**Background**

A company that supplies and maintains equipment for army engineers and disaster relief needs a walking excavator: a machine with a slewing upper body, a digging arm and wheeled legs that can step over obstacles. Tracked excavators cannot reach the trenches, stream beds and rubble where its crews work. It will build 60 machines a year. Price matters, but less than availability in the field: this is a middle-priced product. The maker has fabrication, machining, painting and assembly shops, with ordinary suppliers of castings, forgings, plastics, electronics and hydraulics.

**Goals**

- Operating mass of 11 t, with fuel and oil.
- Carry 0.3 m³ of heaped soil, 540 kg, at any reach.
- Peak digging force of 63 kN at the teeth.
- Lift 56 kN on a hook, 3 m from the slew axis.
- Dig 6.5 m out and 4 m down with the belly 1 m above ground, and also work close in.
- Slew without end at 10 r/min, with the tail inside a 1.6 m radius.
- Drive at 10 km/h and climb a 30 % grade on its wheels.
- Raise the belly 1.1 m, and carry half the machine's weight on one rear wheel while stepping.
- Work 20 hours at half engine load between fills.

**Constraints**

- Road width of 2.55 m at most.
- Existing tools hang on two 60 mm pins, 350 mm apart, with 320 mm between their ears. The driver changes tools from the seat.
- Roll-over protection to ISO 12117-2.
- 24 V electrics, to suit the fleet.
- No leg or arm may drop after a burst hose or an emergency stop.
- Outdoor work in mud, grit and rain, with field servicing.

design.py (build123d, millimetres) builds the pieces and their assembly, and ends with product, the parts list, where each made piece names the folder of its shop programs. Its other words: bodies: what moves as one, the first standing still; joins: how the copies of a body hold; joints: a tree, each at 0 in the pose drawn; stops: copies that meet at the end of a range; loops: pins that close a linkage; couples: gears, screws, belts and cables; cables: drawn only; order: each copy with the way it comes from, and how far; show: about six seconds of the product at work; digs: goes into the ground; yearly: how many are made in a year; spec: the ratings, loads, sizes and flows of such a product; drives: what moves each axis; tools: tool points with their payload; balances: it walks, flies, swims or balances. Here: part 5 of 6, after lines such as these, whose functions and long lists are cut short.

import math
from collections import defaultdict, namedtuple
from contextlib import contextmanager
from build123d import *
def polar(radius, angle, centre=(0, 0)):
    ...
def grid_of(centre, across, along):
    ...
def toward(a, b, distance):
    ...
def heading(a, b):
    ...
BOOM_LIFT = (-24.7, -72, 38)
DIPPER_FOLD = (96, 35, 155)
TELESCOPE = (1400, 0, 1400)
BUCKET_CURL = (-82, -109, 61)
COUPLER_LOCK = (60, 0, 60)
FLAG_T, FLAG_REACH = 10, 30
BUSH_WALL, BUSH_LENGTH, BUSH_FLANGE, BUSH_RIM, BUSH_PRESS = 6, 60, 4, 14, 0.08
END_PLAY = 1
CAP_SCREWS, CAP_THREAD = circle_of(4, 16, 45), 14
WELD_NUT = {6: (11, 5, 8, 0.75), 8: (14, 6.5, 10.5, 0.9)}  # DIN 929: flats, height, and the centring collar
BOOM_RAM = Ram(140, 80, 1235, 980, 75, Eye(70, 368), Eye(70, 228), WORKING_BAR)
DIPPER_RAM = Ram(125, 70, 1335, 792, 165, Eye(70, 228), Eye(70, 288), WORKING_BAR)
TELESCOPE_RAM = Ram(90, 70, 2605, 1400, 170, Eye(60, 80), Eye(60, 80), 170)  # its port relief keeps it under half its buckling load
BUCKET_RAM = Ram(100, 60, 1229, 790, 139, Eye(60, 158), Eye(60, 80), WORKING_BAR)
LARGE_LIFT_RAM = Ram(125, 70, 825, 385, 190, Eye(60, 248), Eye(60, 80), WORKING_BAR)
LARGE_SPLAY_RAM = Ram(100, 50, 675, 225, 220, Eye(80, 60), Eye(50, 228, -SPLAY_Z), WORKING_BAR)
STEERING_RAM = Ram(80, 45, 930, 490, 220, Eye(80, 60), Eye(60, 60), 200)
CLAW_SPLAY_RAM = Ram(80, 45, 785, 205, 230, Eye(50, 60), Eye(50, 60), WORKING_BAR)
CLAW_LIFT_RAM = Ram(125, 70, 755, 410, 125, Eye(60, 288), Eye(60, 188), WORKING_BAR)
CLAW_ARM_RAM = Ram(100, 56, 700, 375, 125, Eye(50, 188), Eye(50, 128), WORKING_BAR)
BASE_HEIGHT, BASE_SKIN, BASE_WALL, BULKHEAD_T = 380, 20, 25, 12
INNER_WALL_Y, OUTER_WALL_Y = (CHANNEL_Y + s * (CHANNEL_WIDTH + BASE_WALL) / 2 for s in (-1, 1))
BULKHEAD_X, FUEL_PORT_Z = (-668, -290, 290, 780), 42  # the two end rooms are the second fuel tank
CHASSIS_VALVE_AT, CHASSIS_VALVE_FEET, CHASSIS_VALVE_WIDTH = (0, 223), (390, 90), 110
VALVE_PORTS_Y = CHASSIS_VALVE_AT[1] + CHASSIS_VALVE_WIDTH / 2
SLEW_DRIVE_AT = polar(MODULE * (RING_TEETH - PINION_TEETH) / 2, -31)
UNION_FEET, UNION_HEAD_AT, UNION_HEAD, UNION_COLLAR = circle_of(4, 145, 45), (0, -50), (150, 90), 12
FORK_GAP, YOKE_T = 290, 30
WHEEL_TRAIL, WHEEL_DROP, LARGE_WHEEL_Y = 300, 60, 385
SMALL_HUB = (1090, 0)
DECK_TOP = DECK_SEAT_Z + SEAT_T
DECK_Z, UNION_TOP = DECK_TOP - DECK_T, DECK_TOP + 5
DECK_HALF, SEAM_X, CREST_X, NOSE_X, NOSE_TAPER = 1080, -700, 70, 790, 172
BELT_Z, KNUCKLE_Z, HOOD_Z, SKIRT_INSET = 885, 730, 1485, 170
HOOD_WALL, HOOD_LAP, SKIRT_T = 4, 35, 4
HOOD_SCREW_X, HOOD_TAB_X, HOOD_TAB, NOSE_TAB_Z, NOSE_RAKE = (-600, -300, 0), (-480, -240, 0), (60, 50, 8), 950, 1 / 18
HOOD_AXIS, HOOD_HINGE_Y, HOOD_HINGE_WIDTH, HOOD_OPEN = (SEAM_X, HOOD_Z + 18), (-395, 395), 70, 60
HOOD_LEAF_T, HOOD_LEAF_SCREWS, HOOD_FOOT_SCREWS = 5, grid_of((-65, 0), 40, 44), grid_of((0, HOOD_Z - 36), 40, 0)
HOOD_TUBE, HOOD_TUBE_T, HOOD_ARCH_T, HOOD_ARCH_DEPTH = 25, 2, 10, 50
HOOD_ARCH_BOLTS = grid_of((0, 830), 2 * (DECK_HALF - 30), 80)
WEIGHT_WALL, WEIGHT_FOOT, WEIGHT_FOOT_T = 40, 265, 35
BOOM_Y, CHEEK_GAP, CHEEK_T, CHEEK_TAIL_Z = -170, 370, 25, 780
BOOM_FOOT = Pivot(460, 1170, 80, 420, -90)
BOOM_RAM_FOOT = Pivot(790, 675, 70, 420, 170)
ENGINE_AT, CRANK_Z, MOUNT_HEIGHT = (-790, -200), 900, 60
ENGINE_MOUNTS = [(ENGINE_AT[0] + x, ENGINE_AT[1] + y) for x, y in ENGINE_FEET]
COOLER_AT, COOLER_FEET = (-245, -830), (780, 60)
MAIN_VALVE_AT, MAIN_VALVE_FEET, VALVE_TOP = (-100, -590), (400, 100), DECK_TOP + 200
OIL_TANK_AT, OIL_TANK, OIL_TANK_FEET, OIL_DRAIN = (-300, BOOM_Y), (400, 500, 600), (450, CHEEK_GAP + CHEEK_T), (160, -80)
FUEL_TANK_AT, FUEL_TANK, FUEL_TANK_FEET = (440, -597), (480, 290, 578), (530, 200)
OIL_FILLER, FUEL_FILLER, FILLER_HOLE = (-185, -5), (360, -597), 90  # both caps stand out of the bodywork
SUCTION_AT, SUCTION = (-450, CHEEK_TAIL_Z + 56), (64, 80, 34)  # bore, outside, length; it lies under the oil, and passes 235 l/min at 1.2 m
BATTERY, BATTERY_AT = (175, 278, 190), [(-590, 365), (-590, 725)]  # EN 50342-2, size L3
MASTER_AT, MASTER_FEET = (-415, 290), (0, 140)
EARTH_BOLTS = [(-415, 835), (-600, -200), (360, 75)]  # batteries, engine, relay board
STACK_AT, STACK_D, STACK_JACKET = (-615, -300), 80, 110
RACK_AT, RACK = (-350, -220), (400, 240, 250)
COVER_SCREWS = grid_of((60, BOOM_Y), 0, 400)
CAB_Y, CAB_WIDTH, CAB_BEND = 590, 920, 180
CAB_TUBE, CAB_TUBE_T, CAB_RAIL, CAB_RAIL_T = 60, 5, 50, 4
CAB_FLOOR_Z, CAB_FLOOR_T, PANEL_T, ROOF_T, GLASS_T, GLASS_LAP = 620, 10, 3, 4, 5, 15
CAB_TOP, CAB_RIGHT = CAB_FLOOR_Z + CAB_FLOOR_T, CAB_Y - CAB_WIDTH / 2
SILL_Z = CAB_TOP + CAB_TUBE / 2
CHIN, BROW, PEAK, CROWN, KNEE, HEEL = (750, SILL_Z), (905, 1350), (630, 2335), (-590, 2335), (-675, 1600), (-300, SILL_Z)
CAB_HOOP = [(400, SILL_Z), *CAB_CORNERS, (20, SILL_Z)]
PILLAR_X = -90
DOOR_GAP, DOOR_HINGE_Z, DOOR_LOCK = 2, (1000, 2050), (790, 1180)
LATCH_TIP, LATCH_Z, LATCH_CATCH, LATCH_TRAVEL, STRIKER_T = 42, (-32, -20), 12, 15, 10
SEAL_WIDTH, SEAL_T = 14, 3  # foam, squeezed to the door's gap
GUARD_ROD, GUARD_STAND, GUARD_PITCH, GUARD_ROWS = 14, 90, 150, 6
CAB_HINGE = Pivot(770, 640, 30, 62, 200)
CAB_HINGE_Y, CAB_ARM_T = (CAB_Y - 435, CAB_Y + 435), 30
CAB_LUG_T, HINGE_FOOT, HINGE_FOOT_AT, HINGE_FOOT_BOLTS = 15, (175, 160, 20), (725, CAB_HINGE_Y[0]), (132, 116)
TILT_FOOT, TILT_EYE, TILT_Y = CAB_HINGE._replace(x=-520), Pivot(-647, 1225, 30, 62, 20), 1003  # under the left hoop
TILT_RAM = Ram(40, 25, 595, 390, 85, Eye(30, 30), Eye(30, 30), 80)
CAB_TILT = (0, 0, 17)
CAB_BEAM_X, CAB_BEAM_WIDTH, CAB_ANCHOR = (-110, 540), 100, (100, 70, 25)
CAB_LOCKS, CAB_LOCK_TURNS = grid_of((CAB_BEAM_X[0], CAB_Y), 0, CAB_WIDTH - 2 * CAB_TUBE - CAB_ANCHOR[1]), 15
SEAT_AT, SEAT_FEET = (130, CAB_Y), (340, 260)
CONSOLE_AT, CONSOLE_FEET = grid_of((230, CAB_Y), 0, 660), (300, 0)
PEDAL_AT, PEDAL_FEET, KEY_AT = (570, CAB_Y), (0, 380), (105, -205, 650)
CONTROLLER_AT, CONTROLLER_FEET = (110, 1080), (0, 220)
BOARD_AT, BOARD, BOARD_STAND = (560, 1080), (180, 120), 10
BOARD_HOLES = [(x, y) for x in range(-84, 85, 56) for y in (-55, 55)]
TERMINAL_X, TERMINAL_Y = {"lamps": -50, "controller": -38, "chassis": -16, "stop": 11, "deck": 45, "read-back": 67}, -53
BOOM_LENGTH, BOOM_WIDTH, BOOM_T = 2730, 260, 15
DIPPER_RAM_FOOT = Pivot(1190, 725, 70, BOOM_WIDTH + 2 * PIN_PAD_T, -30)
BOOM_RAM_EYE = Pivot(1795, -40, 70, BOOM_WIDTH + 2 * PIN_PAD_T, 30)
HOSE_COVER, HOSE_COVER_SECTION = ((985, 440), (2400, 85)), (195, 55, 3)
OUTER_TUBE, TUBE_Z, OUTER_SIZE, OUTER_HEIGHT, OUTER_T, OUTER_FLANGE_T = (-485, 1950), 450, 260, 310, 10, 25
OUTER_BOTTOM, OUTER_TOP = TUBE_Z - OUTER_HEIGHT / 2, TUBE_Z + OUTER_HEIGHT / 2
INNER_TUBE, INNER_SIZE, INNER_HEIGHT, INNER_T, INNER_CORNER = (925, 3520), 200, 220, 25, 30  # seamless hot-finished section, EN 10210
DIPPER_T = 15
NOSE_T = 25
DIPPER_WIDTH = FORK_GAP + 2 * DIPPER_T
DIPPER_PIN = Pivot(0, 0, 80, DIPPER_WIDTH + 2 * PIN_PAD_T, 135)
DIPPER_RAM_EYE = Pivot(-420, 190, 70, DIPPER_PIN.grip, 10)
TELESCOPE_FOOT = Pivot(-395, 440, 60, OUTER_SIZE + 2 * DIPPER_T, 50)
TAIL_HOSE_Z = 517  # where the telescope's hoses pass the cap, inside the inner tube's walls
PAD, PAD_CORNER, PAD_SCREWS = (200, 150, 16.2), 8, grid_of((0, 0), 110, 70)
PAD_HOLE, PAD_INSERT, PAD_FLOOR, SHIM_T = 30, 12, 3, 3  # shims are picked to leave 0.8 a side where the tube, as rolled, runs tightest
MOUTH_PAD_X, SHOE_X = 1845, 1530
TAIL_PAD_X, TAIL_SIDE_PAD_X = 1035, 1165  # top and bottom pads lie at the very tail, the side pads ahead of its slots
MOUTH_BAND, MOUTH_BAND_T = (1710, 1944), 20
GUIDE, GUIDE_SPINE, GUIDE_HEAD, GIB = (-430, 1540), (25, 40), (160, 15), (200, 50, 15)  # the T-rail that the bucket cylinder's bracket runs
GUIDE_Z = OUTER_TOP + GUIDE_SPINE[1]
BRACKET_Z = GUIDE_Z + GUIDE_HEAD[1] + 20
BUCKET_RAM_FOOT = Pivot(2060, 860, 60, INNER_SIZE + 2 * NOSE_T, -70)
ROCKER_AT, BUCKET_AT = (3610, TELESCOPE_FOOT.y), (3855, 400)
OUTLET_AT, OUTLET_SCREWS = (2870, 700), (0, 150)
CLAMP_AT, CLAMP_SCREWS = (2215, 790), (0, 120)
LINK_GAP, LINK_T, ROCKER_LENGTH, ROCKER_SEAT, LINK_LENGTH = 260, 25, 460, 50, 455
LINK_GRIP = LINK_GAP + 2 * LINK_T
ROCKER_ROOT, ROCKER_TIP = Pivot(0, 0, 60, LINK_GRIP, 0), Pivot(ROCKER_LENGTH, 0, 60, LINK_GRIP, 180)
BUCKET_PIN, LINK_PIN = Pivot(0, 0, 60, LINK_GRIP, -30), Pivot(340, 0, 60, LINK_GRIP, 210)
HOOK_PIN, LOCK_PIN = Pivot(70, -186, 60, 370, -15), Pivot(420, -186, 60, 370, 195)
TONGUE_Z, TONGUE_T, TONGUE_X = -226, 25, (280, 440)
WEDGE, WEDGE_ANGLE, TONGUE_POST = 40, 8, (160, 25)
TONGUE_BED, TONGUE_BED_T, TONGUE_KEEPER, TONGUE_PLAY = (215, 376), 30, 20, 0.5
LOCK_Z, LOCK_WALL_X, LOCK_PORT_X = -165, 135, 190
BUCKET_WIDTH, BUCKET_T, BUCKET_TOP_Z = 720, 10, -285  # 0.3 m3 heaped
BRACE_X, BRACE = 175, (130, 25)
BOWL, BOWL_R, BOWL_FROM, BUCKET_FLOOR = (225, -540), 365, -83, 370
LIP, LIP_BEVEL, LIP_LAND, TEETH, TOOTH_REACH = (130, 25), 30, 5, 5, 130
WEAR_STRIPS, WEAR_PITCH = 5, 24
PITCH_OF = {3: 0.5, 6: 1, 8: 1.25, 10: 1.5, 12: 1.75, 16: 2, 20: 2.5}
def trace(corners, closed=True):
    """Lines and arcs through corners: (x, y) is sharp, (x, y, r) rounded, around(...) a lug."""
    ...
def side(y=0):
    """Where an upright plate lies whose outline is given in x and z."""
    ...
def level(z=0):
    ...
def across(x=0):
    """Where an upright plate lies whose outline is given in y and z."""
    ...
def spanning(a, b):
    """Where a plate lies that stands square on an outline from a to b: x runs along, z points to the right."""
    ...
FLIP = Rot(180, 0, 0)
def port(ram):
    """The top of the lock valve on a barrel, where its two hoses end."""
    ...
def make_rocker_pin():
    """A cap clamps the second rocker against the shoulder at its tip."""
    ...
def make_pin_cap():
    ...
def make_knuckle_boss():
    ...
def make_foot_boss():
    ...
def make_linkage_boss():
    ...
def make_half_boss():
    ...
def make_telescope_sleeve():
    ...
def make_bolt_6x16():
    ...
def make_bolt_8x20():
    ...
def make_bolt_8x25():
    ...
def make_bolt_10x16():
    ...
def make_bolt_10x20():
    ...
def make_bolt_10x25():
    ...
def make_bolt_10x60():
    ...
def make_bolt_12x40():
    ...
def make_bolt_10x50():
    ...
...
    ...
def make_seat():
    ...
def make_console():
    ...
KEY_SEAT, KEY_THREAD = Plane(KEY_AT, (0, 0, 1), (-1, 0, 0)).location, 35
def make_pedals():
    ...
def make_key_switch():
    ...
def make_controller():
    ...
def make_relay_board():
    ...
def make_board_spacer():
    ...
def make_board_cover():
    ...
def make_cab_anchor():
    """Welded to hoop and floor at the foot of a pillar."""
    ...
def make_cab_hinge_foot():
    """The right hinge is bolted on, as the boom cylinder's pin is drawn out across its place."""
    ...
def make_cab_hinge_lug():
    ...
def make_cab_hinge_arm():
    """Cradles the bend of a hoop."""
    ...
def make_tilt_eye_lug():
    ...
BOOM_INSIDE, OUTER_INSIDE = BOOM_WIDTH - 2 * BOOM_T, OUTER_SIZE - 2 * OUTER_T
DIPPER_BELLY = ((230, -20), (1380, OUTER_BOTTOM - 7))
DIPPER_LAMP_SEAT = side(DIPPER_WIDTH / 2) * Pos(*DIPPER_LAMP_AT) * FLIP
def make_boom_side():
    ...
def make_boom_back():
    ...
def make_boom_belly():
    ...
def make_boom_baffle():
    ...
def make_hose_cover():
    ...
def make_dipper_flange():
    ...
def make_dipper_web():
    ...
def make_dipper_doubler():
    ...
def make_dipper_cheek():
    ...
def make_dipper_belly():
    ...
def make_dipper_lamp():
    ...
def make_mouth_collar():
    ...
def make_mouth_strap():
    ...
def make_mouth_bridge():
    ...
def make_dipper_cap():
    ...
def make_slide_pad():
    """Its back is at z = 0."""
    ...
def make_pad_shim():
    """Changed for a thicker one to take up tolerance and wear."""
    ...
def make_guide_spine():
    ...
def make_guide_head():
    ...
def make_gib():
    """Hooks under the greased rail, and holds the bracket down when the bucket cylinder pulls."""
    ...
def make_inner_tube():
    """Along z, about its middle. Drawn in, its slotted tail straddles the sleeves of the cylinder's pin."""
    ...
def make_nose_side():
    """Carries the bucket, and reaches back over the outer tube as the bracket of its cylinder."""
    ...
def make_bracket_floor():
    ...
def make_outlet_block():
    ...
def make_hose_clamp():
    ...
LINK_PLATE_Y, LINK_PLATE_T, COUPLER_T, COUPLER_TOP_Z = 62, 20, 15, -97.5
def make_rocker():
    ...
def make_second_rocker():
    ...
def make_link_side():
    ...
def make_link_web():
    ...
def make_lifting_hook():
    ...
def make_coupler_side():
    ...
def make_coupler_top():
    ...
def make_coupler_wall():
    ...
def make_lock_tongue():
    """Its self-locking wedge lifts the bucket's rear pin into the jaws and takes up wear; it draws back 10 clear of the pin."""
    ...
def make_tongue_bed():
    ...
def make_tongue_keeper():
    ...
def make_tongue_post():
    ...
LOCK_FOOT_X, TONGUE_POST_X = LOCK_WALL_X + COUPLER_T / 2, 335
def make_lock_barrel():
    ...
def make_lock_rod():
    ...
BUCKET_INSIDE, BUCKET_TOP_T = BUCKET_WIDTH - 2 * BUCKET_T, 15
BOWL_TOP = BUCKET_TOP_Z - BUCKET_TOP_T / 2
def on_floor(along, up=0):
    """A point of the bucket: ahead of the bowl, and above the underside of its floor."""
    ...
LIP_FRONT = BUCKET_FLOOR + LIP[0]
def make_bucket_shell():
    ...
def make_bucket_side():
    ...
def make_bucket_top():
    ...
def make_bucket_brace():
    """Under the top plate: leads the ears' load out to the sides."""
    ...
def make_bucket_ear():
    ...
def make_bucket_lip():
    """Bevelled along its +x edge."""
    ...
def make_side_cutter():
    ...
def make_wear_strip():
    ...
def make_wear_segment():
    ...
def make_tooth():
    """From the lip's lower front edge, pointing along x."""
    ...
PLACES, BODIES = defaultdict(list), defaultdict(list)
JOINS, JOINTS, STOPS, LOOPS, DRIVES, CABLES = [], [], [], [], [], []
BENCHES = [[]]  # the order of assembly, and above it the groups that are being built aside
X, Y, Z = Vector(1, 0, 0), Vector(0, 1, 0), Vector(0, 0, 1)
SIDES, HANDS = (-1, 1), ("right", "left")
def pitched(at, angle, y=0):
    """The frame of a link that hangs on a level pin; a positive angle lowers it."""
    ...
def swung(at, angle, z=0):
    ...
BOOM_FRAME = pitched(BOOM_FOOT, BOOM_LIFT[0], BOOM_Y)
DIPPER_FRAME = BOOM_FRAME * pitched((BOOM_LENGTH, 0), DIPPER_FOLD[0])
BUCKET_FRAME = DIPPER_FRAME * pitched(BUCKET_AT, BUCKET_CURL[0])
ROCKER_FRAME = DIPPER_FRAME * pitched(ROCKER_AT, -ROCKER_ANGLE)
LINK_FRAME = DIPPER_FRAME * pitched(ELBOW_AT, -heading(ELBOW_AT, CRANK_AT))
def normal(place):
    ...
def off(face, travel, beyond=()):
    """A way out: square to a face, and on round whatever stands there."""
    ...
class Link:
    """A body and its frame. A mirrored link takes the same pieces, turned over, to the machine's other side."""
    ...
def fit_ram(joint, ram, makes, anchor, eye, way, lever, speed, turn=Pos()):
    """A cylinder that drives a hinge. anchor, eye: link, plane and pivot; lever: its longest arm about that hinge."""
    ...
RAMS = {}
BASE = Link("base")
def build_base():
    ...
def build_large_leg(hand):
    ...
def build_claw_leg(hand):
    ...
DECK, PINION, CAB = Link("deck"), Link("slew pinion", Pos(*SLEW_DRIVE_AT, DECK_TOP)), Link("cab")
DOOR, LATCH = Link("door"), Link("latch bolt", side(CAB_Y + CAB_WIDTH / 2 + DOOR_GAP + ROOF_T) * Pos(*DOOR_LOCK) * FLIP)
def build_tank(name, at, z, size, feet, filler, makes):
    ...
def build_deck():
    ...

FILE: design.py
def build_power_unit():
    floor, engine = level(DECK_TOP), Pos(*ENGINE_AT, ENGINE_Z)
    DECK.put(make_counterweight, Pos(), Z * 300)
    DECK.screws(make_bolt_16x55, floor * level(WEIGHT_FOOT_T), WEIGHT_BOLTS)
    DECK.unit(make_main_valve, floor * Pos(*MAIN_VALVE_AT), make_bolt_12x25, grid_of((0, 0), *MAIN_VALVE_FEET))
    DECK.unit(make_cooler, floor * Pos(*COOLER_AT), make_bolt_12x25, grid_of((0, 0), *COOLER_FEET))
    build_tank("oil tank", OIL_TANK_AT, CHEEK_TAIL_Z, OIL_TANK, OIL_TANK_FEET, OIL_FILLER, (make_oil_tank_floor, make_suction_wall, make_oil_tank_wall, make_oil_tank_lid, make_return_filter))
    build_tank("fuel tank", FUEL_TANK_AT, DECK_TOP, FUEL_TANK, FUEL_TANK_FEET, FUEL_FILLER, (make_fuel_tank_floor, make_fuel_tank_wall, make_fuel_tank_wall, make_fuel_tank_lid, make_tank_head))
    for at in BATTERY_AT:
        DECK.put(make_battery, floor * Pos(*at), Z)
        DECK.put(make_battery_strap, floor * Pos(*at) * across(), Z * 200)
        DECK.screws(make_bolt_10x20, floor * level(PANEL_T), grid_of(at, 0, BATTERY[1] + 50))
    DECK.unit(make_master_relay, floor * Pos(*MASTER_AT), make_bolt_10x20, grid_of((0, 0), *MASTER_FEET), 6)
    DECK.screws(make_bolt_10x16, floor, EARTH_BOLTS)  # each clamps a ring lug on bare steel; the lugs are not drawn
    DECK.screws(make_engine_mount, floor, ENGINE_MOUNTS)
    with DECK.aside("power pack", Z * 900):
        DECK.put(make_engine, engine)
        DECK.unit(make_pumps, engine * BELL_FACE, make_bolt_10x25, BELL_BOLTS)
        DECK.unit(make_silencer, engine * Pos(*SILENCER_AT), make_bolt_10x25, grid_of((0, 0), 0, 440))
    for x, y in reversed(ENGINE_MOUNTS):  # they are passed down at the pulley end
        DECK.screws(make_bolt_12x25, level(ENGINE_Z + 10), [(x, y)], 30, [Y * (-CORNER[1] - y), Z * 900])


def build_hoods():
    with DECK.aside("centre cover", Z * 800):
        cover = DECK.put(make_centre_cover, side(COVER_Y))
        DECK.put(make_hood_arch, across(SEAM_X + HOOD_ARCH_T / 2), -Z, weld=cover)
        hoops = [DECK.put(make_rack_hoop, Pos(x, y, BAY_TOP + PANEL_T) * side(), Z, weld=cover) for x, y in grid_of(RACK_AT, 0, RACK[1])]
        DECK.put(make_rack_shelf, Pos(*RACK_AT, BAY_TOP + 1.5 * PANEL_T + RACK[2] + 12.5), Z, weld=hoops)
    DECK.screws(make_bolt_10x16, level(BAY_TOP + PANEL_T), COVER_SCREWS)
    DECK.screws(make_bolt_8x25, across(SEAM_X + HOOD_ARCH_T), HOOD_ARCH_BOLTS, 28, [Z * 800])

    hood, catch = Link("rear hood"), Link("hood catch", CATCH_SEAT)
    with hood.aside(hood.name, [Z * 45, -X * 700]):
        frame = hood.put(make_hood_frame, across(SEAM_X + HOOD_FRAME_X))
        pads = [hood.put(make_hinge_pad, Pos(SEAM_X, y, HOOD_Z - HOOD_WALL - HOOD_TAB[2] / 2), -X, weld=frame) for y in HOOD_HINGE_Y]
        hood.put(make_rear_hood, Pos(), Z * 650, glue=[frame, *pads])
    for y in HOOD_HINGE_Y:
        hinge = [link.copy(make, side(y) * Pos(*HOOD_AXIS)) for link, make in ((DECK, make_hood_hinge_foot), (hood, make_hood_hinge_leaf))]
        DECK.step(hinge, Z)
        DECK.screws(make_bolt_8x20, across(SEAM_X + HOOD_ARCH_T + 10) * Pos(y, 0), HOOD_FOOT_SCREWS, 22)
        hood.screws(make_bolt_6x16, Pos(SEAM_X, y, HOOD_Z + HOOD_LEAF_T), HOOD_LEAF_SCREWS)
    latch = [DECK.copy(make_catch_post, CATCH_SEAT), catch.copy(make_hood_catch, Pos())]
    catch.step(latch, Z)
    catch.joint("hood catch", DECK, Z, at=(0, 0, 10), holds_by=latch)
    hood.joint("rear hood", DECK, Y, (0, 0, HOOD_OPEN), at=(HOOD_AXIS[0], 0, HOOD_AXIS[1]), after={"hood catch": 180}, holds_by=hinge)
    STOPS.append({"joint": "rear hood", "at": HOOD_OPEN, "between": hinge})

    DECK.put(make_tail_pipe, Pos(*STACK_AT, ENGINE_Z + SILENCER_AT[2] + 170) * side(), Z, clamp="Silencer-1")
    DECK.put(make_side_hood, Pos(), Z * 650)
    for seat in SIDE_HOOD_SEATS:
        DECK.put(make_hood_washer, seat * level(1), normal(seat))
        DECK.screws(make_bolt_8x20, seat * level(2), [(0, 0)])
    for seat in TAIL_LAMP_SEATS:
        DECK.screws(make_tail_lamp, seat, [(0, 0)])


def build_door(hoop, striker, leaves):
    left = CAB_Y + CAB_WIDTH / 2
    with DOOR.aside("door", X * 1000):
        door = DOOR.put(make_door, side(left + DOOR_GAP + ROOF_T / 2), weld=leaves)
        DOOR.put(make_door_seal, side(left + DOOR_GAP - SEAL_T / 2), -Y, glue=door)  # it is stuck on the open door after painting
    CAB.put(make_handrail, side(left) * spanning(*HANDRAIL_FEET) * FLIP, Y, weld=hoop)
    DOOR.nuts(6, side(left + DOOR_GAP), grid_of(DOOR_LOCK, 0, 110), door, [Vector(-290, 0, 130), Y * 200])
    latch = [DOOR.copy(make_door_lock, LATCH.frame), LATCH.copy(make_latch_bolt, Pos())]
    DOOR.step(latch, [-X * 20, Y * 100])
    DOOR.screws(make_bolt_6x16, LATCH.frame * level(6), grid_of((0, 0), 0, 110))
    DOOR.joint("door", CAB, Z, (0, 0, DOOR_OPEN), at=(*DOOR_AXIS, sum(DOOR_HINGE_Z) / 2), after={"door latch": -LATCH_TRAVEL}, holds_by=[latch[1], striker])
    STOPS.append({"joint": "door", "at": DOOR_OPEN, "between": [door, "Door buffer-1"]})
    LATCH.joint("door latch", DOOR, X, (0, -LATCH_TRAVEL, 0), "slide", (LATCH_TIP / 2, 0, sum(LATCH_Z) / 2), holds_by=latch)  # by the unit's own spring
    return door


def build_cab():
    middle, right, left = side(CAB_Y), CAB_Y - CAB_WIDTH / 2, CAB_Y + CAB_WIDTH / 2
    wall, floor_top, roof_top = side(right) * Rot(0, 180, 0), level(CAB_TOP), level(ROOF_Z)
    with DECK.aside("cab hinge", Z):
        foot = DECK.put(make_cab_hinge_foot, Pos(*HINGE_FOOT_AT, DECK_TOP + HINGE_FOOT[2] / 2))
        for s in SIDES:
            DECK.put(make_cab_hinge_lug, side(CAB_HINGE_Y[0] + s * (CAB_HINGE.grip - CAB_LUG_T) / 2), Z, weld=foot)
    DECK.screws(make_bolt_16x40, level(DECK_TOP + HINGE_FOOT[2]), grid_of(HINGE_FOOT_AT, *HINGE_FOOT_BOLTS))
    with CAB.aside("cab", Z * 1000):
        floor = CAB.put(make_cab_floor, level(CAB_FLOOR_Z + CAB_FLOOR_T / 2))
        hoops, pillars = [], []
        for s, at in zip(SIDES, CAB_LOCKS):
            y = CAB_Y + s * (CAB_WIDTH - CAB_TUBE) / 2
            hoops.append(CAB.put(make_cab_hoop, side(y), Z, weld=floor))
            CAB.put(make_cab_sill, across((CAB_HOOP[0][0] + CAB_HOOP[-1][0]) / 2) * Pos(y, SILL_Z), Y * s, weld=[floor, hoops[-1]])
            pillars.append(CAB.put(make_cab_pillar, Pos(PILLAR_X, y, (SILL_Z + PEAK[1]) / 2), Y * s, weld=hoops[-1]))
            CAB.put(make_cab_anchor, Pos(*at, CAB_TOP + CAB_ANCHOR[2] / 2), Z, weld=[floor, hoops[-1]])
        for arc in trace(CAB_HOOP, closed=False).edges().filter_by(GeomType.CIRCLE):
            CAB.put(make_cab_rail, middle * Plane(arc @ 0.5, arc % 0.5, Z).location, ((arc @ 0.5 - arc.arc_center)).rotate(Axis.X, 90), weld=hoops)
        skins = [CAB.put(make, middle, way, weld=hoops) for make, way in ((make_cab_roof, Z * 250), (make_cab_brow, X), (make_cab_chin, X * 250), (make_cab_back, -X * 250))]
        for s in SIDES:
            CAB.put(make_tilt_eye_lug, side(TILT_Y + s * (TILT_EYE.grip - CAB_LUG_T) / 2), -X, weld=skins[-1])
        for y, hoop in zip(CAB_HINGE_Y, hoops):
            CAB.put(make_cab_hinge_arm, side(y), X - Z, weld=hoop)
        frames, screens = [], [middle * spanning(*ends) for ends in (WINDSCREEN, LOW_SCREEN, REAR_SCREEN)]
        for make, face, ends in zip((make_windscreen_frame, make_low_screen_frame, make_rear_screen_frame), screens, (skins[:2], skins[1:3], skins[::3])):
            frames.append(CAB.put(make, face, normal(face), weld=hoops + ends))
        CAB.nuts(8, middle * INDICATOR_SEAT, INDICATORS, frames[1])
        panel = CAB.put(make_cab_side, side(right - PANEL_T / 2), -Y, weld=[hoops[0], pillars[0]])
        quarter = CAB.put(make_cab_quarter, side(left + PANEL_T / 2), Y, weld=[hoops[1], pillars[1]])
        CAB.nuts(6, side(right - PANEL_T), WALL_SCREWS, panel)
        CAB.nuts(6, side(left), [BUFFER_AT], quarter)
        striker = CAB.put(make_striker, side(left + DOOR_GAP + ROOF_T + LATCH_Z[1] + STRIKER_T / 2 + 0.2), Y, weld=hoops[1])
        screen = middle * spanning(toward(SKIN_FACE.brow, SKIN_FACE.peak, 70), toward(SKIN_FACE.peak, SKIN_FACE.brow, 210))
        rows = [(k - (GUARD_ROWS - 1) / 2) * GUARD_PITCH for k in range(GUARD_ROWS)]
        for face, spots, seat, make in ((screen, rows, frames[0], make_front_guard_rod), (roof_top * Pos(0, CAB_Y), ROOF_GUARD_X, skins[0], make_roof_guard_rod)):
            bows = [CAB.copy(make_guard_bow, face * across(x), weld=seat) for x in spots]
            CAB.step(bows, normal(face))
            CAB.step([CAB.copy(make, face * across(sum(spots) / len(spots)) * Pos(y, GUARD_STAND + GUARD_ROD), weld=[bows[0], bows[-1]]) for y in rows], normal(face))
        posts = [CAB.copy(make_hinge_post, Pos(*DOOR_AXIS, z), weld=pillars[1]) for z in DOOR_HINGE_Z]
        leaves = [DOOR.copy(make_hinge_leaf, Pos(*DOOR_AXIS, z)) for z in DOOR_HINGE_Z]
        for pair in zip(posts, leaves):
            CAB.step(list(pair), Y)

        CAB.unit(make_controller, wall * Pos(-CONTROLLER_AT[0], CONTROLLER_AT[1]) * Rot(0, 0, 180), make_bolt_6x16, grid_of((0, 0), *CONTROLLER_FEET), 6, 1000)
        CAB.step([CAB.copy(make_grommet, wall * Pos(-x, z), press=panel) for x, z in LOOM_HOLES], Y * 1000)
        board = wall * Pos(-BOARD_AT[0], BOARD_AT[1])
        CAB.screws(make_board_spacer, board, BOARD_HOLES)
        CAB.unit(make_relay_board, board * level(BOARD_STAND), make_board_screw, BOARD_HOLES, 1.6)
        CAB.unit(make_board_cover, board, make_bolt_6x16, grid_of((0, 0), BOARD[0] + 44, 0), 6)
        doorway = {"travel": 80, "beyond": [Y * 1000]}
        CAB.unit(make_console, floor_top * Pos(*CONSOLE_AT[0]), make_bolt_10x20, grid_of((0, 0), *CONSOLE_FEET), **doorway)
        CAB.put(make_seat, floor_top * Pos(*SEAT_AT), [Z * 70, X * 200, Y * 1000])
        CAB.screws(make_bolt_10x20, floor_top * level(10), grid_of(SEAT_AT, *SEAT_FEET), **doorway)
        CAB.unit(make_pedals, floor_top * Pos(*PEDAL_AT), make_bolt_10x20, grid_of((0, 0), *PEDAL_FEET), **doorway)
        CAB.screws(make_key_switch, floor_top * Pos(*PEDAL_AT) * KEY_SEAT, [(0, 0)], **doorway)
        CAB.unit(make_console, floor_top * Pos(*CONSOLE_AT[1]), make_bolt_10x20, grid_of((0, 0), *CONSOLE_FEET), **doorway)

        CAB.unit(make_ventilator, roof_top * Pos(*VENT_AT), make_bolt_8x20, grid_of((0, 0), *VENT_FEET), 8)
        CAB.put(make_aerial, roof_top * Pos(*AERIAL_AT), Z * 150)
        for x, y in WORK_LAMPS:
            CAB.put(make_work_lamp, roof_top * swung((x, y), 0 if x > 0 else 180), Z * 60)
        roof_nuts = lambda studs: CAB.screws(make_nut_8, level(ROOF_Z - ROOF_T) * FLIP, [(x, -y) for x, y in studs], 150, [Y * 1000])
        roof_nuts(ROOF_STUDS)
        for make in (make_side_pane, make_quarter_pane):
            CAB.put(make, side(right - PANEL_T - GLASS_T / 2), -Y, glue=panel)
        CAB.put(make_quarter_pane, side(left + PANEL_T + GLASS_T / 2), Y, glue=quarter)
        CAB.screws(make_door_buffer, side(left + PANEL_T) * Pos(*BUFFER_AT) * FLIP, [(0, 0)])
        for make, face, frame in zip((make_windscreen, make_low_screen, make_rear_screen), screens, frames):
            under_guard = [Plane(face).x_dir * -1100] if make is make_windscreen else ()
            CAB.put(make, face * level((ROOF_T + GLASS_T) / 2), off(face, 20, under_guard), glue=frame)
        CAB.screws(make_wiper, middle * WIPER_SEAT, [(0, 0)])
        CAB.screws(make_nut_8, middle * WIPER_SEAT * level(-ROOF_T) * FLIP, [(0, 0)], 20, [Vector(-60, 0, 60), Y * 1000])
        door = build_door(hoops[1], striker, leaves)
        CAB.screws(make_indicator, middle * INDICATOR_SEAT * level(WELD_NUT[8][1]), INDICATORS)
        CAB.put(make_mirror, roof_top * Pos(*MIRROR_AT), [Z * 20, Y * 300])
        roof_nuts(MIRROR_FOOT)
    for y, turn in zip(CAB_HINGE_Y, (FLIP, Pos())):
        DECK.pin(side(y), CAB_HINGE, turn, [Vector(15, 0, 20), X * 200])
    unlocked = {f"{hand} cab lock": 360 * CAB_LOCK_TURNS for hand in HANDS}
    for name, at in zip(unlocked, CAB_LOCKS):
        lock = Link(name, Pos(*at, CAB_TOP + CAB_ANCHOR[2]))
        lock.put(make_bolt_20x70, Pos(), [Z * 1400, X * 300, Y * 1000])
        lock.joint(name, DECK, Z, (0, 0, unlocked[name]), "screw", pitch=PITCH_OF[20], comes_out=True)
    for make in (make_door_pane, make_low_door_pane):
        DOOR.put(make, side(left + DOOR_GAP + ROOF_T + GLASS_T / 2), Y, glue=door)
    CAB.joint("cab tilt", DECK, Y, CAB_TILT, at=(CAB_HINGE.x, CAB_Y, CAB_HINGE.y), after=unlocked)
    CAB.pin(side(TILT_Y), TILT_EYE, beyond=[-Y * 100, -X * 600])
    for step in BENCHES[-1][-2:]:  # the rear hood stands open for this pin and its screw
        step["aside"] = dict.fromkeys(BODIES["rear hood"], DECK.way(Z * 2 - X) * 700)


def build_cab_seat():
    RAMS["cab tilt"] = fit_ram("cab tilt", TILT_RAM, (make_tilt_barrel, make_tilt_rod), (DECK, side(TILT_Y), TILT_FOOT), (CAB, side(TILT_Y), TILT_EYE), X, 1270, 2, FLIP)
    DECK.pin(side(TILT_Y), TILT_FOOT)


BOOM, DIPPER, SLIDER = Link("boom", BOOM_FRAME), Link("dipper", DIPPER_FRAME), Link("inner dipper", DIPPER_FRAME)
ROCKER, LINK = Link("rocker", ROCKER_FRAME), Link("hook link", LINK_FRAME)
BUCKET, TONGUE = Link("bucket", BUCKET_FRAME), Link("lock tongue", BUCKET_FRAME)

def build_boom():
    wall = (BOOM_WIDTH - BOOM_T) / 2
    with BOOM.aside("boom", X * 400):
        left = BOOM.put(make_boom_side, side(wall))
        webs = [BOOM.put(make, side(), -Y, weld=left) for make in (make_boom_belly, make_boom_back)]
        BOOM.put(make_boom_baffle, side() * spanning((1175, 224), (1175, 564)), -Y * 250, weld=left)
        right = BOOM.put(make_boom_side, side(-wall), -Y, weld=webs)
        foot = BOOM.put(make_foot_boss, side(), Y * 360, weld=[left, right])
        tip = BOOM.put(make_knuckle_boss, side() * Pos(BOOM_LENGTH, 0), Y * 300, weld=[left, right])
        for s, plate in zip(SIDES, (right, left)):
            for share in (0.25, 0.75):  # two lengths a side, as the brake takes 1,250
                at = toward(*HOSE_COVER, share * math.dist(*HOSE_COVER))
                BOOM.put(make_hose_cover, pitched(at, -heading(*HOSE_COVER), s * BOOM_WIDTH / 2) * Plane((0, 0, 0), -Z * s, X).location, Y * s, weld=plate)
        for pivot in (DIPPER_RAM_FOOT, BOOM_RAM_EYE):
            BOOM.pads(pivot, BOOM_WIDTH / 2, (right, left))
        BOOM.bushes(80, side(), (0, 0), CHEEK_GAP, foot)
        BOOM.bushes(80, side(), (BOOM_LENGTH, 0), FORK_GAP, tip)
    DECK.pin(side(BOOM_Y), BOOM_FOOT, FLIP)
    BOOM.joint("boom", DECK, Y, BOOM_LIFT)
    RAMS["boom"] = fit_ram("boom", BOOM_RAM, (make_boom_barrel, make_boom_rod), (DECK, side(BOOM_Y), BOOM_RAM_FOOT), (BOOM, side(), BOOM_RAM_EYE), Vector(140, -160, 0), 590, 25)
    DECK.pin(side(BOOM_Y), BOOM_RAM_FOOT, FLIP)
    BOOM.pin(side(), BOOM_RAM_EYE)


def tube_faces(top_x, side_x, height, width):
    """Places on the top, right, bottom and left face of a tube on the dipper's axis, z pointing out."""
    return [Pos(x, 0, TUBE_Z) * Rot(90 * k, 0, 0) * level(size / 2) for k, (x, size) in enumerate(((top_x, height), (side_x, width)) * 2)]


def fit_pad(link, face, insert, way):
    with link.aside(f"slide pad {len(PLACES[make_slide_pad]) + 1}", way):
        pad = link.put(make_slide_pad, face * level(SHIM_T))
        link.step([link.copy(insert, face * Pos(x, y, SHIM_T), press=pad) for x, y in PAD_SCREWS], -normal(face))
        link.put(make_pad_shim, face * level(SHIM_T / 2), -normal(face))


def build_dipper():
    with DIPPER.aside("outer dipper", Z * 400):
        flanges = [DIPPER.put(make_dipper_flange, level(TUBE_Z - (OUTER_HEIGHT - OUTER_FLANGE_T) / 2))]
        webs = [DIPPER.put(make_dipper_web, side(s * (OUTER_SIZE - OUTER_T) / 2) * Pos(0, TUBE_Z), Y * s, weld=flanges) for s in SIDES]
        DIPPER.sleeves(make_telescope_sleeve, side(), TELESCOPE_FOOT, TELESCOPE_RAM.foot, OUTER_INSIDE, webs[::-1], Z * 200)
        flanges.append(DIPPER.put(make_dipper_flange, level(OUTER_TOP - OUTER_FLANGE_T / 2), Z, weld=webs))
        spine = DIPPER.put(make_guide_spine, side() * Pos(sum(GUIDE) / 2, GUIDE_Z - GUIDE_SPINE[1] / 2), Z, weld=flanges[1])
        DIPPER.put(make_guide_head, Pos(sum(GUIDE) / 2, 0, GUIDE_Z + GUIDE_HEAD[1] / 2), Z, weld=spine)
        for s, make, seat in zip(SIDES, (make_mouth_strap, make_mouth_bridge), ([flanges[0], *webs], flanges[1])):
            DIPPER.put(make, level(TUBE_Z + s * (OUTER_HEIGHT + MOUTH_BAND_T) / 2), Z * s, weld=seat)
        DIPPER.put(make_dipper_cap, across(OUTER_TUBE[0] - 4) * Pos(0, TUBE_Z), -X, weld=webs + flanges)
        cheeks = []
        for s, web in zip(SIDES, webs):
            DIPPER.put(make_mouth_collar, side(s * (OUTER_SIZE + DIPPER_T) / 2), Y * s, weld=web)
            doubler = DIPPER.put(make_dipper_doubler, side(s * (OUTER_SIZE + DIPPER_T) / 2), Y * s, weld=web)
            cheeks.insert(0, DIPPER.put(make_dipper_cheek, side(s * (FORK_GAP + DIPPER_T) / 2), Y * s, weld=doubler))
        DIPPER.put(make_dipper_belly, side() * spanning(*DIPPER_BELLY), -Z, weld=cheeks)
        for pivot in (DIPPER_PIN, DIPPER_RAM_EYE):
            DIPPER.pads(pivot, DIPPER_WIDTH / 2, cheeks[::-1])
        DIPPER.screws(make_dipper_lamp, DIPPER_LAMP_SEAT, [(0, 0)])
    DIPPER.pin(side(), DIPPER_PIN)
    DIPPER.joint("dipper", BOOM, Y, DIPPER_FOLD)
    RAMS["dipper"] = fit_ram("dipper", DIPPER_RAM, (make_dipper_barrel, make_dipper_rod), (BOOM, side(), DIPPER_RAM_FOOT), (DIPPER, side(), DIPPER_RAM_EYE), Y * 300, 460, 35)
    BOOM.pin(side(), DIPPER_RAM_FOOT)
    DIPPER.pin(side(), DIPPER_RAM_EYE)

    RAMS["telescope"] = fit_ram("telescope", TELESCOPE_RAM, (make_telescope_barrel, make_telescope_rod), (DIPPER, side(), TELESCOPE_FOOT), (ROCKER, side(), ROCKER_ROOT), X * 2500, 1000, 400)
    DIPPER.pin(side(), TELESCOPE_FOOT)
    with SLIDER.aside("inner dipper", X * 2800):
        tube = SLIDER.put(make_inner_tube, across(sum(INNER_TUBE) / 2) * Pos(0, TUBE_Z))
        plates = [SLIDER.put(make_nose_side, side() * level(s * (INNER_SIZE + NOSE_T) / 2), -Y * s, weld=tube) for s in SIDES]
        SLIDER.put(make_bracket_floor, level(BRACKET_Z + OUTER_T / 2), Z * 350, weld=plates)
        for s, plate in zip(SIDES, plates):
            SLIDER.put(make_gib, Pos(SHOE_X, s * (GIB[1] - INNER_SIZE) / 2, GUIDE_Z - END_PLAY - GIB[2] / 2), -X * 300, weld=plate)
        SLIDER.pads(BUCKET_RAM_FOOT, INNER_SIZE / 2, plates[::-1])
        halves = half_bosses(SLIDER, ROCKER_AT, plates)
        nose = SLIDER.put(make_linkage_boss, side() * Pos(*BUCKET_AT), Y * 260, weld=plates)
        SLIDER.bushes(60, side(), ROCKER_AT, LINK_GAP, *halves)
        SLIDER.bushes(60, side(), BUCKET_AT, LINK_GAP, nose)
        for face in tube_faces(TAIL_PAD_X, TAIL_SIDE_PAD_X, INNER_HEIGHT, INNER_SIZE):
            fit_pad(SLIDER, face, make_pad_insert, normal(face) * 30)
            SLIDER.screws(make_pad_screw, face * level(SHIM_T + PAD_FLOOR), PAD_SCREWS)
        for turn in (Pos(), FLIP):
            for make, at, feet in ((make_outlet_block, OUTLET_AT, OUTLET_SCREWS), (make_hose_clamp, CLAMP_AT, CLAMP_SCREWS)):
                SLIDER.unit(make, side() * Pos(*at) * turn * level(INNER_SIZE / 2 + NOSE_T), make_bolt_10x50, grid_of((0, 0), *feet), 38)
    mouth = tube_faces(MOUTH_PAD_X, MOUTH_PAD_X, OUTER_HEIGHT - 2 * OUTER_FLANGE_T, OUTER_INSIDE)
    for face, (wall, screw) in zip(mouth, ((OUTER_FLANGE_T + MOUTH_BAND_T, make_bolt_10x60), (OUTER_T, make_bolt_10x25)) * 2):
        fit_pad(DIPPER, face * FLIP, make_pad_nut, X * 240)
        DIPPER.screws(screw, face * level(wall), PAD_SCREWS)
    fit_pad(SLIDER, Pos(SHOE_X, 0, BRACKET_Z) * FLIP, make_pad_nut, -X * 300)
    SLIDER.screws(make_bolt_10x25, Pos(SHOE_X, 0, BRACKET_Z + OUTER_T), PAD_SCREWS)
    SLIDER.joint("telescope", DIPPER, X, TELESCOPE, "slide", (OUTER_TUBE[1], 0, TUBE_Z))


def half_bosses(link, at, plates):
    """One in each plate, with a cylinder's eye between them."""
    middle = (BUCKET_RAM.head.width + LINK_GAP) / 4 - BUSH_FLANGE / 2
    return [link.put(make_half_boss, side() * Pos(*at, s * middle), -Y * s, weld=plate) for s, plate in zip(SIDES, plates)]


def rocker_pin(pivot):
    ROCKER.pin(side(), pivot, make=make_rocker_pin)
    face = side(LINK_GRIP / 2) * Pos(pivot.x, pivot.y) * FLIP
    ROCKER.put(make_pin_cap, face * level(FLAG_T / 2), Y)
    ROCKER.screws(make_bolt_8x20, face * level(FLAG_T), CAP_SCREWS)


def build_bucket():
    with LINK.aside("hook link"):
        web = LINK.put(make_link_web, Pos(LINK_LENGTH / 2 + 15, 0, 15))
        plates = [LINK.put(make_link_side, side() * level(s * LINK_PLATE_Y), -Y * s, weld=web) for s in SIDES]
        LINK.put(make_lifting_hook, side() * Pos(275, 15 + LINK_PLATE_T / 2), Z, weld=web)
        halves = half_bosses(LINK, (0, 0), plates)
        foot = LINK.put(make_linkage_boss, side() * Pos(LINK_LENGTH, 0), Y * 260, weld=plates)
        LINK.bushes(60, side(), (0, 0), LINK_GAP, *halves)
        LINK.bushes(60, side(), (LINK_LENGTH, 0), LINK_GAP, foot)
    BENCHES[-1].pop()
    for s, make in zip(SIDES, (make_rocker, make_second_rocker)):
        ROCKER.put(make, side(s * (LINK_GAP + LINK_T) / 2), Y * s)
    rocker_pin(ROCKER_ROOT)
    LINK.step(["@hook link"], X * 200)
    RAMS["bucket"] = fit_ram("bucket", BUCKET_RAM, (make_bucket_barrel, make_bucket_rod), (SLIDER, side(), BUCKET_RAM_FOOT), (ROCKER, side(), ROCKER_TIP), Y * 300, 300, 60)
    SLIDER.pin(side(), BUCKET_RAM_FOOT)
    rocker_pin(ROCKER_TIP)

    lock = across(LOCK_FOOT_X) * Pos(0, LOCK_Z)
    with BUCKET.aside("coupler", -Z * 200):
        top = BUCKET.put(make_coupler_top, level(COUPLER_TOP_Z))
        wall = BUCKET.put(make_coupler_wall, lock * level(-COUPLER_T / 2), -Z, weld=top)
        plates = [BUCKET.put(make_coupler_side, side(s * (LINK_GAP + LINK_T) / 2), Y * s, weld=[top, wall]) for s in SIDES]
        guide = Pos(sum(TONGUE_BED) / 2, 0, TONGUE_Z)
        for s, plate in zip(SIDES, plates):
            BUCKET.put(make_tongue_keeper, guide * level(TONGUE_T / 2 + TONGUE_PLAY + TONGUE_KEEPER) * side(s * (LINK_GAP - TONGUE_KEEPER) / 2), -Z * 120, weld=plate)
        BUCKET.put(make_tongue_bed, guide * level(-(TONGUE_T + TONGUE_PLAY + TONGUE_BED_T) / 2), -Z, weld=plates)
        BUCKET.put(make_grommet, Pos(LOCK_PORT_X, 0, COUPLER_TOP_Z + COUPLER_T / 2), Z * 200, press=top)
        pair = [BUCKET.copy(make_lock_barrel, lock), TONGUE.copy(make_lock_rod, lock)]
        BUCKET.step(pair, X * 400)
        BUCKET.screws(make_bolt_10x25, lock * level(10), grid_of((0, 0), 90, 0))
        with TONGUE.aside("lock tongue", X * 200):
            tongue = TONGUE.put(make_lock_tongue, Pos(sum(TONGUE_X) / 2, 0, TONGUE_Z))
            TONGUE.put(make_tongue_post, across(TONGUE_POST_X + TONGUE_POST[1] / 2) * Pos(0, LOCK_Z), Z, weld=tongue)
        TONGUE.screws(make_bolt_12x40, across(TONGUE_POST_X + TONGUE_POST[1]), [(0, LOCK_Z)])
    BUCKET.pin(side(), BUCKET_PIN)
    BUCKET.pin(side(), LINK_PIN)

    with BUCKET.aside("bucket", -Z * 200):
        shell = BUCKET.put(make_bucket_shell, side())
        lip = BUCKET.put(make_bucket_lip, side() * spanning(on_floor(BUCKET_FLOOR, LIP[1] / 2), on_floor(LIP_FRONT, LIP[1] / 2)), -X, weld=shell)
        walls = [BUCKET.put(make_bucket_side, side(s * (BUCKET_WIDTH - BUCKET_T) / 2), Y * s, weld=[shell, lip]) for s in SIDES]
        brace = BUCKET.put(make_bucket_brace, across(BRACE_X) * Pos(0, BOWL_TOP - BRACE[0] / 2), Z * 150, weld=walls)
        top = BUCKET.put(make_bucket_top, Pos(315, 0, BUCKET_TOP_Z), Z, weld=[shell, brace, *walls])
        for s, wall in zip(SIDES, walls):
            BUCKET.put(make_bucket_ear, side(s * (HOOK_PIN.grip - LINK_T) / 2), Z, weld=top)
            BUCKET.put(make_side_cutter, side(s * (BUCKET_WIDTH / 2 + 6)), Y * s, weld=wall)
            BUCKET.step([BUCKET.copy(make_wear_segment, side(s * (BUCKET_WIDTH + BUCKET_T) / 2) * swung(BOWL, BOWL_FROM + k * WEAR_PITCH), weld=wall) for k in range(-1, WEAR_STRIPS)], Y * s)
        for k in range(WEAR_STRIPS):
            out = polar(1, BOWL_FROM + (k + 0.5) * WEAR_PITCH)
            BUCKET.put(make_wear_strip, side() * swung(BOWL, BOWL_FROM + k * WEAR_PITCH), Vector(out[0], 0, out[1]), weld=shell)
        edge = swung(on_floor(LIP_FRONT), BOWL_FROM - 90) * FLIP
        BUCKET.step([BUCKET.copy(make_tooth, side((k / (TEETH - 1) - 0.5) * (BUCKET_INSIDE - 92)) * edge, weld=lip) for k in range(TEETH)], Plane(side() * edge).x_dir * 130)
    BUCKET.pin(side(), HOOK_PIN)
    BUCKET.pin(side(), LOCK_PIN)

    BUCKET.joint("bucket", SLIDER, Y, BUCKET_CURL)
    ROCKER.joint("rocker", SLIDER, Y)
    LINK.joint("hook link", ROCKER, Y)
    LOOPS.append({"between": [LINK.name, BUCKET.name], "at": LINK.at(LINK_LENGTH, 0, 0), "axis": LINK.way(Y)})
    TONGUE.joint("coupler lock", BUCKET, X, COUPLER_LOCK, "slide", (TONGUE_POST_X, 0, LOCK_Z))
    DRIVES.append({"joint": "coupler lock", "by": pair, "rated": 37000, "peak": 44000, "speed": 50, "brake": True})


build_base()
LARGE_LEGS = {hand: build_large_leg(hand) for hand in HANDS}
CLAW_LEGS = {hand: build_claw_leg(hand) for hand in HANDS}
build_deck()
build_cab_seat()
build_power_unit()
build_boom()
build_dipper()
build_bucket()
build_hoods()
build_cab()


# ------------------------------------------------------------------ Hoses and looms

Stop = namedtuple("Stop", "body at way")
HOSE, LOOM, LIVE = "black rubber", "dark grey plastic", "red plastic"
HOSE_PAIR, WHEEL_LINES = (16, 16), (16, 16, 6)  # the third is the speed sensor's lead


def via(link, *points):
    """Points in a link's frame; a fourth member is the direction there."""
    return [Stop(link.name, link.at(*p[:3]), link.way(p[3]) if len(p) > 3 else None) for p in points]


def from_port(barrel_link, ram, face):
    """Out of that face of a cylinder's lock valve."""
    x, y = port(ram)
    return via(barrel_link, (x + 30 * face.X, y - 11 + 11 * face.Y, 0.3 * ram.bore * face.Z, face))


def alongside(stops, offset, apart):
    """The line that runs beside a line, without twisting round it."""
    out = []
    for k, stop in enumerate(stops):
        way = stop.way or (stops[min(k + 1, len(stops) - 1)].at - stops[max(k - 1, 0)].at).normalized()
        apart = (apart - (way + out[-1].way) * apart.dot(way) / (1 + way.dot(out[-1].way)) if out else apart - way * apart.dot(way)).normalized()
        out.append(Stop(stop.body, stop.at + apart * offset, way))
    return out


def lay(d, stops, finish=HOSE):
    CABLES.append({"d": d, "finish": finish, "through": [[*stop] if stop.way else [stop.body, stop.at] for stop in stops]})


def lay_flat(sizes, stops, apart, finish=HOSE):
    """Several lines side by side."""
    edge = -(sum(sizes) + len(sizes)) / 2
    for d in sizes:
        lay(d, alongside(stops, edge + (d + 1) / 2, apart), finish)
        edge += d + 1


def feed(key, ram, face, stops, sizes=HOSE_PAIR):
    tube = RAMS[key][0]
    lay_flat(sizes, from_port(tube, ram, face) + stops, tube.way(Z if face.X else X))


def plumb_large_leg(hand):
    base, hinge_block, beam, carrier = LARGE_LEGS[hand]

    def home(k):
        """Over the lift pivot, along the channel and through its wall, in three layers."""
        return (via(hinge_block, (110, -102, 45 + 42 * k), (-10, -102, 100 + 42 * k))
                + via(base, (-690, -488, 270 + 42 * k), (-545, -488, 293 + 42 * k), (-425, -488, 145 + 42 * k), (-320, -508 - 26 * k, 75, X), (-248 + 28 * k, -INNER_WALL_Y + 12, 75, Y), (-158 + 28 * k, -VALVE_PORTS_Y, 75, Y)))

    feed((hand, "large lift"), LARGE_LIFT_RAM, Y, via(base, (110, -520, 305, Y), (80, -INNER_WALL_Y, 295), (60, -365, 210), (60, -VALVE_PORTS_Y, 120, Y)))
    feed((hand, "steering"), STEERING_RAM, -X, via(hinge_block, (215, -122, -15)) + home(0))
    feed((hand, "large splay"), LARGE_SPLAY_RAM, -X, via(hinge_block, (205, -120, 90)) + home(2))
    lay_flat(WHEEL_LINES, via(carrier, (WHEEL_TRAIL - 75, -25, -WHEEL_DROP, -X), (100, -70, -WHEEL_DROP), (35, -100, -WHEEL_DROP))
             + via(beam, (1085, -90, -38), (1030, -64, -30), (950, -36, -30), (760, -18, -25), (560, -58, -15), (300, -62, -12), (60, -78, 0)) + via(hinge_block, (245, -66, 25)) + home(1), carrier.way(Z))
    for s, sizes in zip(SIDES, ((20, 20, 10), (20, 20, 8))):  # from the union: travel and pilot oil; legs and the valve's lead
        lay_flat(sizes, via(base, (s * 88, -20, 250, Vector(s * 88, -20, 0)), (s * 205, -70, 215), (s * 250, -155, 150), (s * 172, -CHASSIS_VALVE_AT[1], 100, X * -s)), base.way(Z))


def plumb_claw_leg(hand):
    base, hinge_block, leg, _ = CLAW_LEGS[hand]

    def home(k):
        return (via(hinge_block, (85, 165 - 30 * k, 278, -X), (-50, 150 - 30 * k, 278))
                + via(base, (400, 670 - 30 * k, 290), (200 + 15 * k, 590 - 25 * k, 300), (125 + 25 * k, INNER_WALL_Y, 298), (105 + 25 * k, 365, 190), (105 + 25 * k, VALVE_PORTS_Y, 110, -Y)))

    feed((hand, "claw splay"), CLAW_SPLAY_RAM, -Z, via(base, (-160, 790, 72), (-140, OUTER_WALL_Y, 70, -Y), (-140, INNER_WALL_Y, 70, -Y), (-50, VALVE_PORTS_Y, 70, -Y)))
    tube = RAMS[hand, "claw lift"][0]
    lay_flat(HOSE_PAIR, from_port(tube, CLAW_LIFT_RAM, Y) + via(hinge_block, (385, 110, 510, -X), (260, 150, 410), (185, 165, 310)) + home(0), tube.way(X))
    feed((hand, "claw arm"), CLAW_ARM_RAM, -Z, via(leg, (1245, 100, 385), (1190, 95, 290), (1000, 92, 225), (820, 92, 160), (450, 90, 125), (130, 70, 140)) + home(1))
    slack = via(leg, (795, 90, 55, -X), (490, -90, -50, -X))  # a wave inside the beam, which straightens as the leg goes down
    lay_flat(WHEEL_LINES, via(leg, (SMALL_HUB[0] - 75, 10, 0, -X)) + slack + via(leg, (200, 10, 68), (40, 10, 160)) + home(2), leg.way(Z))


def boom_trunk(s):
    """Down one flank of the boom, under its covers, and round its foot."""
    return (via(BOOM, *((x, s * 157, z, Vector(-4, 0, 1)) for x, z in reversed(HOSE_COVER)), (800, s * 175, 410), (640, s * 200, 435))
            + via(DECK, (480, BOOM_Y + s * 225, 1770), (290, BOOM_Y + s * 230, 1570), (270, BOOM_Y + s * 180, 1240, -Z)))


def plumb_arm():
    for s in SIDES:
        flank = s * (INNER_SIZE / 2 + NOSE_T + 20)
        trunk = boom_trunk(s)
        trunk += via(DECK, (150, -330, 1075, -X), (20, -450, 1030), (5, -568, VALVE_TOP, -Z)) if s < 0 else via(DECK, (130, 0, 1075, -X), (-45, -170, 1060, -Y), (-55, -440, 1030), (-150, -568, VALVE_TOP, -Z))
        loop = via(SLIDER, (1620, s * 215, 400, -X - Z)) + via(DIPPER, (230, s * 215, 115, Vector(-1, 0, 0.35)))
        lay(62, loop)  # the wrap round the four hoses
        for k in range(4):
            if k < 3:
                start = via(SLIDER, (OUTLET_AT[0] - 70, flank, OUTLET_AT[1] - 16 + 32 * k, -X), (CLAMP_AT[0] + 30, flank, CLAMP_AT[1] - 32 + 32 * k, -X), (CLAMP_AT[0] - 30, flank, CLAMP_AT[1] - 32 + 32 * k, -X), (2050, s * 178, 735 + 32 * k))
            else:
                start = from_port(RAMS["bucket"][0], BUCKET_RAM, -Z * s) + via(SLIDER, (2080, flank, 945, -X), (1790, s * 190, 740))
            bundle = alongside(loop, 16, SLIDER.way(Vector(0, s * (1 if k % 2 else -1), 1 if k > 1 else -1)))
            lay(22, start + bundle + via(DIPPER, (40, s * (222 + 23 * (k % 2)), 60 + 24 * (k // 2))) + via(BOOM, (2600, s * 200, 24 * k)) + alongside(trunk, 24 * (k - 2), BOOM.way(Z)))
        tube = RAMS["telescope"][0]
        tail = via(DIPPER, (OUTER_TUBE[0], s * 22, TAIL_HOSE_Z), (OUTER_TUBE[0] - 85, s * 100, 470), (OUTER_TUBE[0], s * 175, 360), (-300, s * 178, 300), (-60, s * 178, 365), (70, s * 178, 290), (15, s * 215, 160))
        lay(20, alongside(from_port(tube, TELESCOPE_RAM, -X), 11, DIPPER.way(Y * s)) + tail + via(BOOM, (2600, s * 205, 135)) + alongside(trunk, 48, BOOM.way(Z)))
        slack = via(SLIDER, (3685, s * 76, 410, -Z), (3735, s * 72, 360, X), (3785, s * 66, 410, Z), (3835, s * 45, 520, X + Z))  # a loop between the nose sides, which the curling bucket draws out
        lay(12, via(SLIDER, (OUTLET_AT[0] + 130, flank, OUTLET_AT[1] + 48, X), (3095, s * 113, 792), (3185, s * 78, 730), (3290, s * 76, 665), (3540, s * 76, 635), (3660, s * 76, 550)) + slack
            + via(BUCKET, (LOCK_PORT_X, s * 8, COUPLER_TOP_Z + 30, -Z), (LOCK_PORT_X, s * 8, LOCK_Z + 25, -Z)))
    feed("dipper", DIPPER_RAM, -X, via(BOOM, (1120, -30, 800)) + via(DECK, (780, -260, 2090), (420, -300, 1850), (270, -290, 1520), (265, -255, 1260, -Z), (160, -255, 1160, -X), (30, -320, 1180), (-20, -450, 1170), (-70, -540, VALVE_TOP + 150, -Z), (-70, -540, VALVE_TOP, -Z)), (24, 24))
    feed("boom", BOOM_RAM, Z, via(DECK, (860, -360, 920), (850, -410, 1130), (630, -410, 1345), (400, -412, 1330), (250, -410, 1060), (130, -412, 985), (55, -495, 910), (45, -535, VALVE_TOP, -Z)), (24, 24))


def into_union(x, y):
    """Down to a port in the head of its spindle."""
    return via(DECK, *((UNION_HEAD_AT[0] + x, UNION_HEAD_AT[1] + y, UNION_TOP + z, -Z) for z in (30, 0)))


def plumb_deck():
    past_the_engine = lambda z: via(DECK, (-530, 60, z, -Y), (-541, -440, z, -Y))  # low down, 300 under the exhaust manifold
    lay_flat((26, 26), via(DECK, (-695, 320, CRANK_Z - 20, X), (-605, 262, 845), (-575, 170, 745), (-572, 20, 690, -Y), (-450, -90, 690, X), (-150, -55, 715, X)) + into_union(-50, 0), DECK.way(Z))  # travel
    lay(30, via(DECK, (-705, 500, CRANK_Z + 45, X), (-605, 410, 955), (-545, 220, 925)) + past_the_engine(860) + via(DECK, (-490, -570, 830), (-390, -600, 750), (-278, -600, 720, X)))  # work pressure
    lay(16, via(DECK, (-790, 730, CRANK_Z + 60, Z), (-740, 680, 1040), (-620, 520, 1020), (-555, 300, 985), (-536, 160, 890)) + past_the_engine(825) + via(DECK, (-500, -600, 780), (-400, -640, 690), (-278, -640, 660, X)))  # gear pump: fan and pilot oil
    lay(76, via(DECK, (SUCTION_AT[0], SUCTION_Y, SUCTION_AT[1], Y), (-490, 370, 870), (-705, 600, CRANK_Z - 10, -X)))  # suction, DN 63
    lay(48, via(DECK, (-200, -665, 680, -Y), (-200, -780, 680, -Y)))  # return, DN 38, through the cooler to the tank
    lay(48, via(DECK, (60, -780, 1270, Y), (40, -440, 1270, Y), (10, -180, 1390), (OIL_FILLER[0] + 42, OIL_FILLER[1], 1441, -X)))
    lay_flat((20, 20, 10), via(DECK, (-35, -515, 745, Y), (-35, -440, 780), (-35, -360, 822, Y), (-10, -150, 760)) + into_union(10, -25), DECK.way(X))  # to the legs, and their pilot oil from behind the cut-off
    lay_flat((20, 20), via(DECK, (SLEW_DRIVE_AT[0] - 60, SLEW_DRIVE_AT[1], 940, -X), (60, -260, 910), (-20, -440, 875), (-20, -535, VALVE_TOP, -Z)), DECK.way(Y))
    feed("cab tilt", TILT_RAM, -Z, via(DECK, (-480, 890, 660), (-470, 760, 600, -Y), (-470, 230, 600, -Y), (-560, 100, 600), (-562, -400, 600, -Y), (-440, -550, 625), (-278, -560, 640, X)), (10, 10))
    for z, to in ((1250, 1280), (760, 720)):  # coolant
        lay(40, via(DECK, (-760, -530, z, -Y), (-740, -740, (z + to) / 2), (-610, -830, to, X)))
    lay_flat((12, 8), via(DECK, (318, -597, 1215, -X), (100, -490, 1200), (-250, -470, 1050), (-480, -470, 925), (-635, -470, 910, -X)), DECK.way(Y))  # fuel, and its return
    lay_flat(HOSE_PAIR, via(DECK, (-215, -640, 1060, Y), (-235, -565, 970, -Z), (-235, -565, VALVE_TOP, -Z)), DECK.way(X))  # fan
    lay(12, via(DECK, (330, -567, 1215, Y - X), (200, -520, 1225), (100, -440, 1150), (100, -340, 1000), (95, -110, 760)) + into_union(55, 20))  # from the tank in the base
    for s in SIDES:
        lay(12, via(BASE, (s * (BULKHEAD_X[2] - BULKHEAD_T / 2 - 40), 0, FUEL_PORT_Z, X * -s), (s * 90, 0, 90, X * -s)))


def backward(stops):
    return [stop._replace(way=-stop.way) if stop.way else stop for stop in reversed(stops)]


def terminal(name, along=0):
    return via(CAB, *((BOARD_AT[0] - TERMINAL_X[name] - along, CAB_RIGHT + BOARD_STAND + 6, BOARD_AT[1] + TERMINAL_Y - down, -Z) for down in (0, 30)))


def plug(k):
    return via(CAB, (CONTROLLER_AT[0] + 90, CAB_RIGHT + 18 + 14 * (k % 2), CONTROLLER_AT[1] - 45 + 10 * (k // 2), X))


def grommet(hole, k):
    """Out of the cab, by one of eight places in a grommet."""
    x, z = polar(16, 45 * k, LOOM_HOLES[hole])
    return via(CAB, (x, CAB_RIGHT + 45, z + 50), (x, CAB_RIGHT, z, -Y))


def along_the_deck(z, y=85):
    """Rearward, between boom cheek and firewall."""
    return via(DECK, (220, y, z, -X), (-480, y, z, -X))
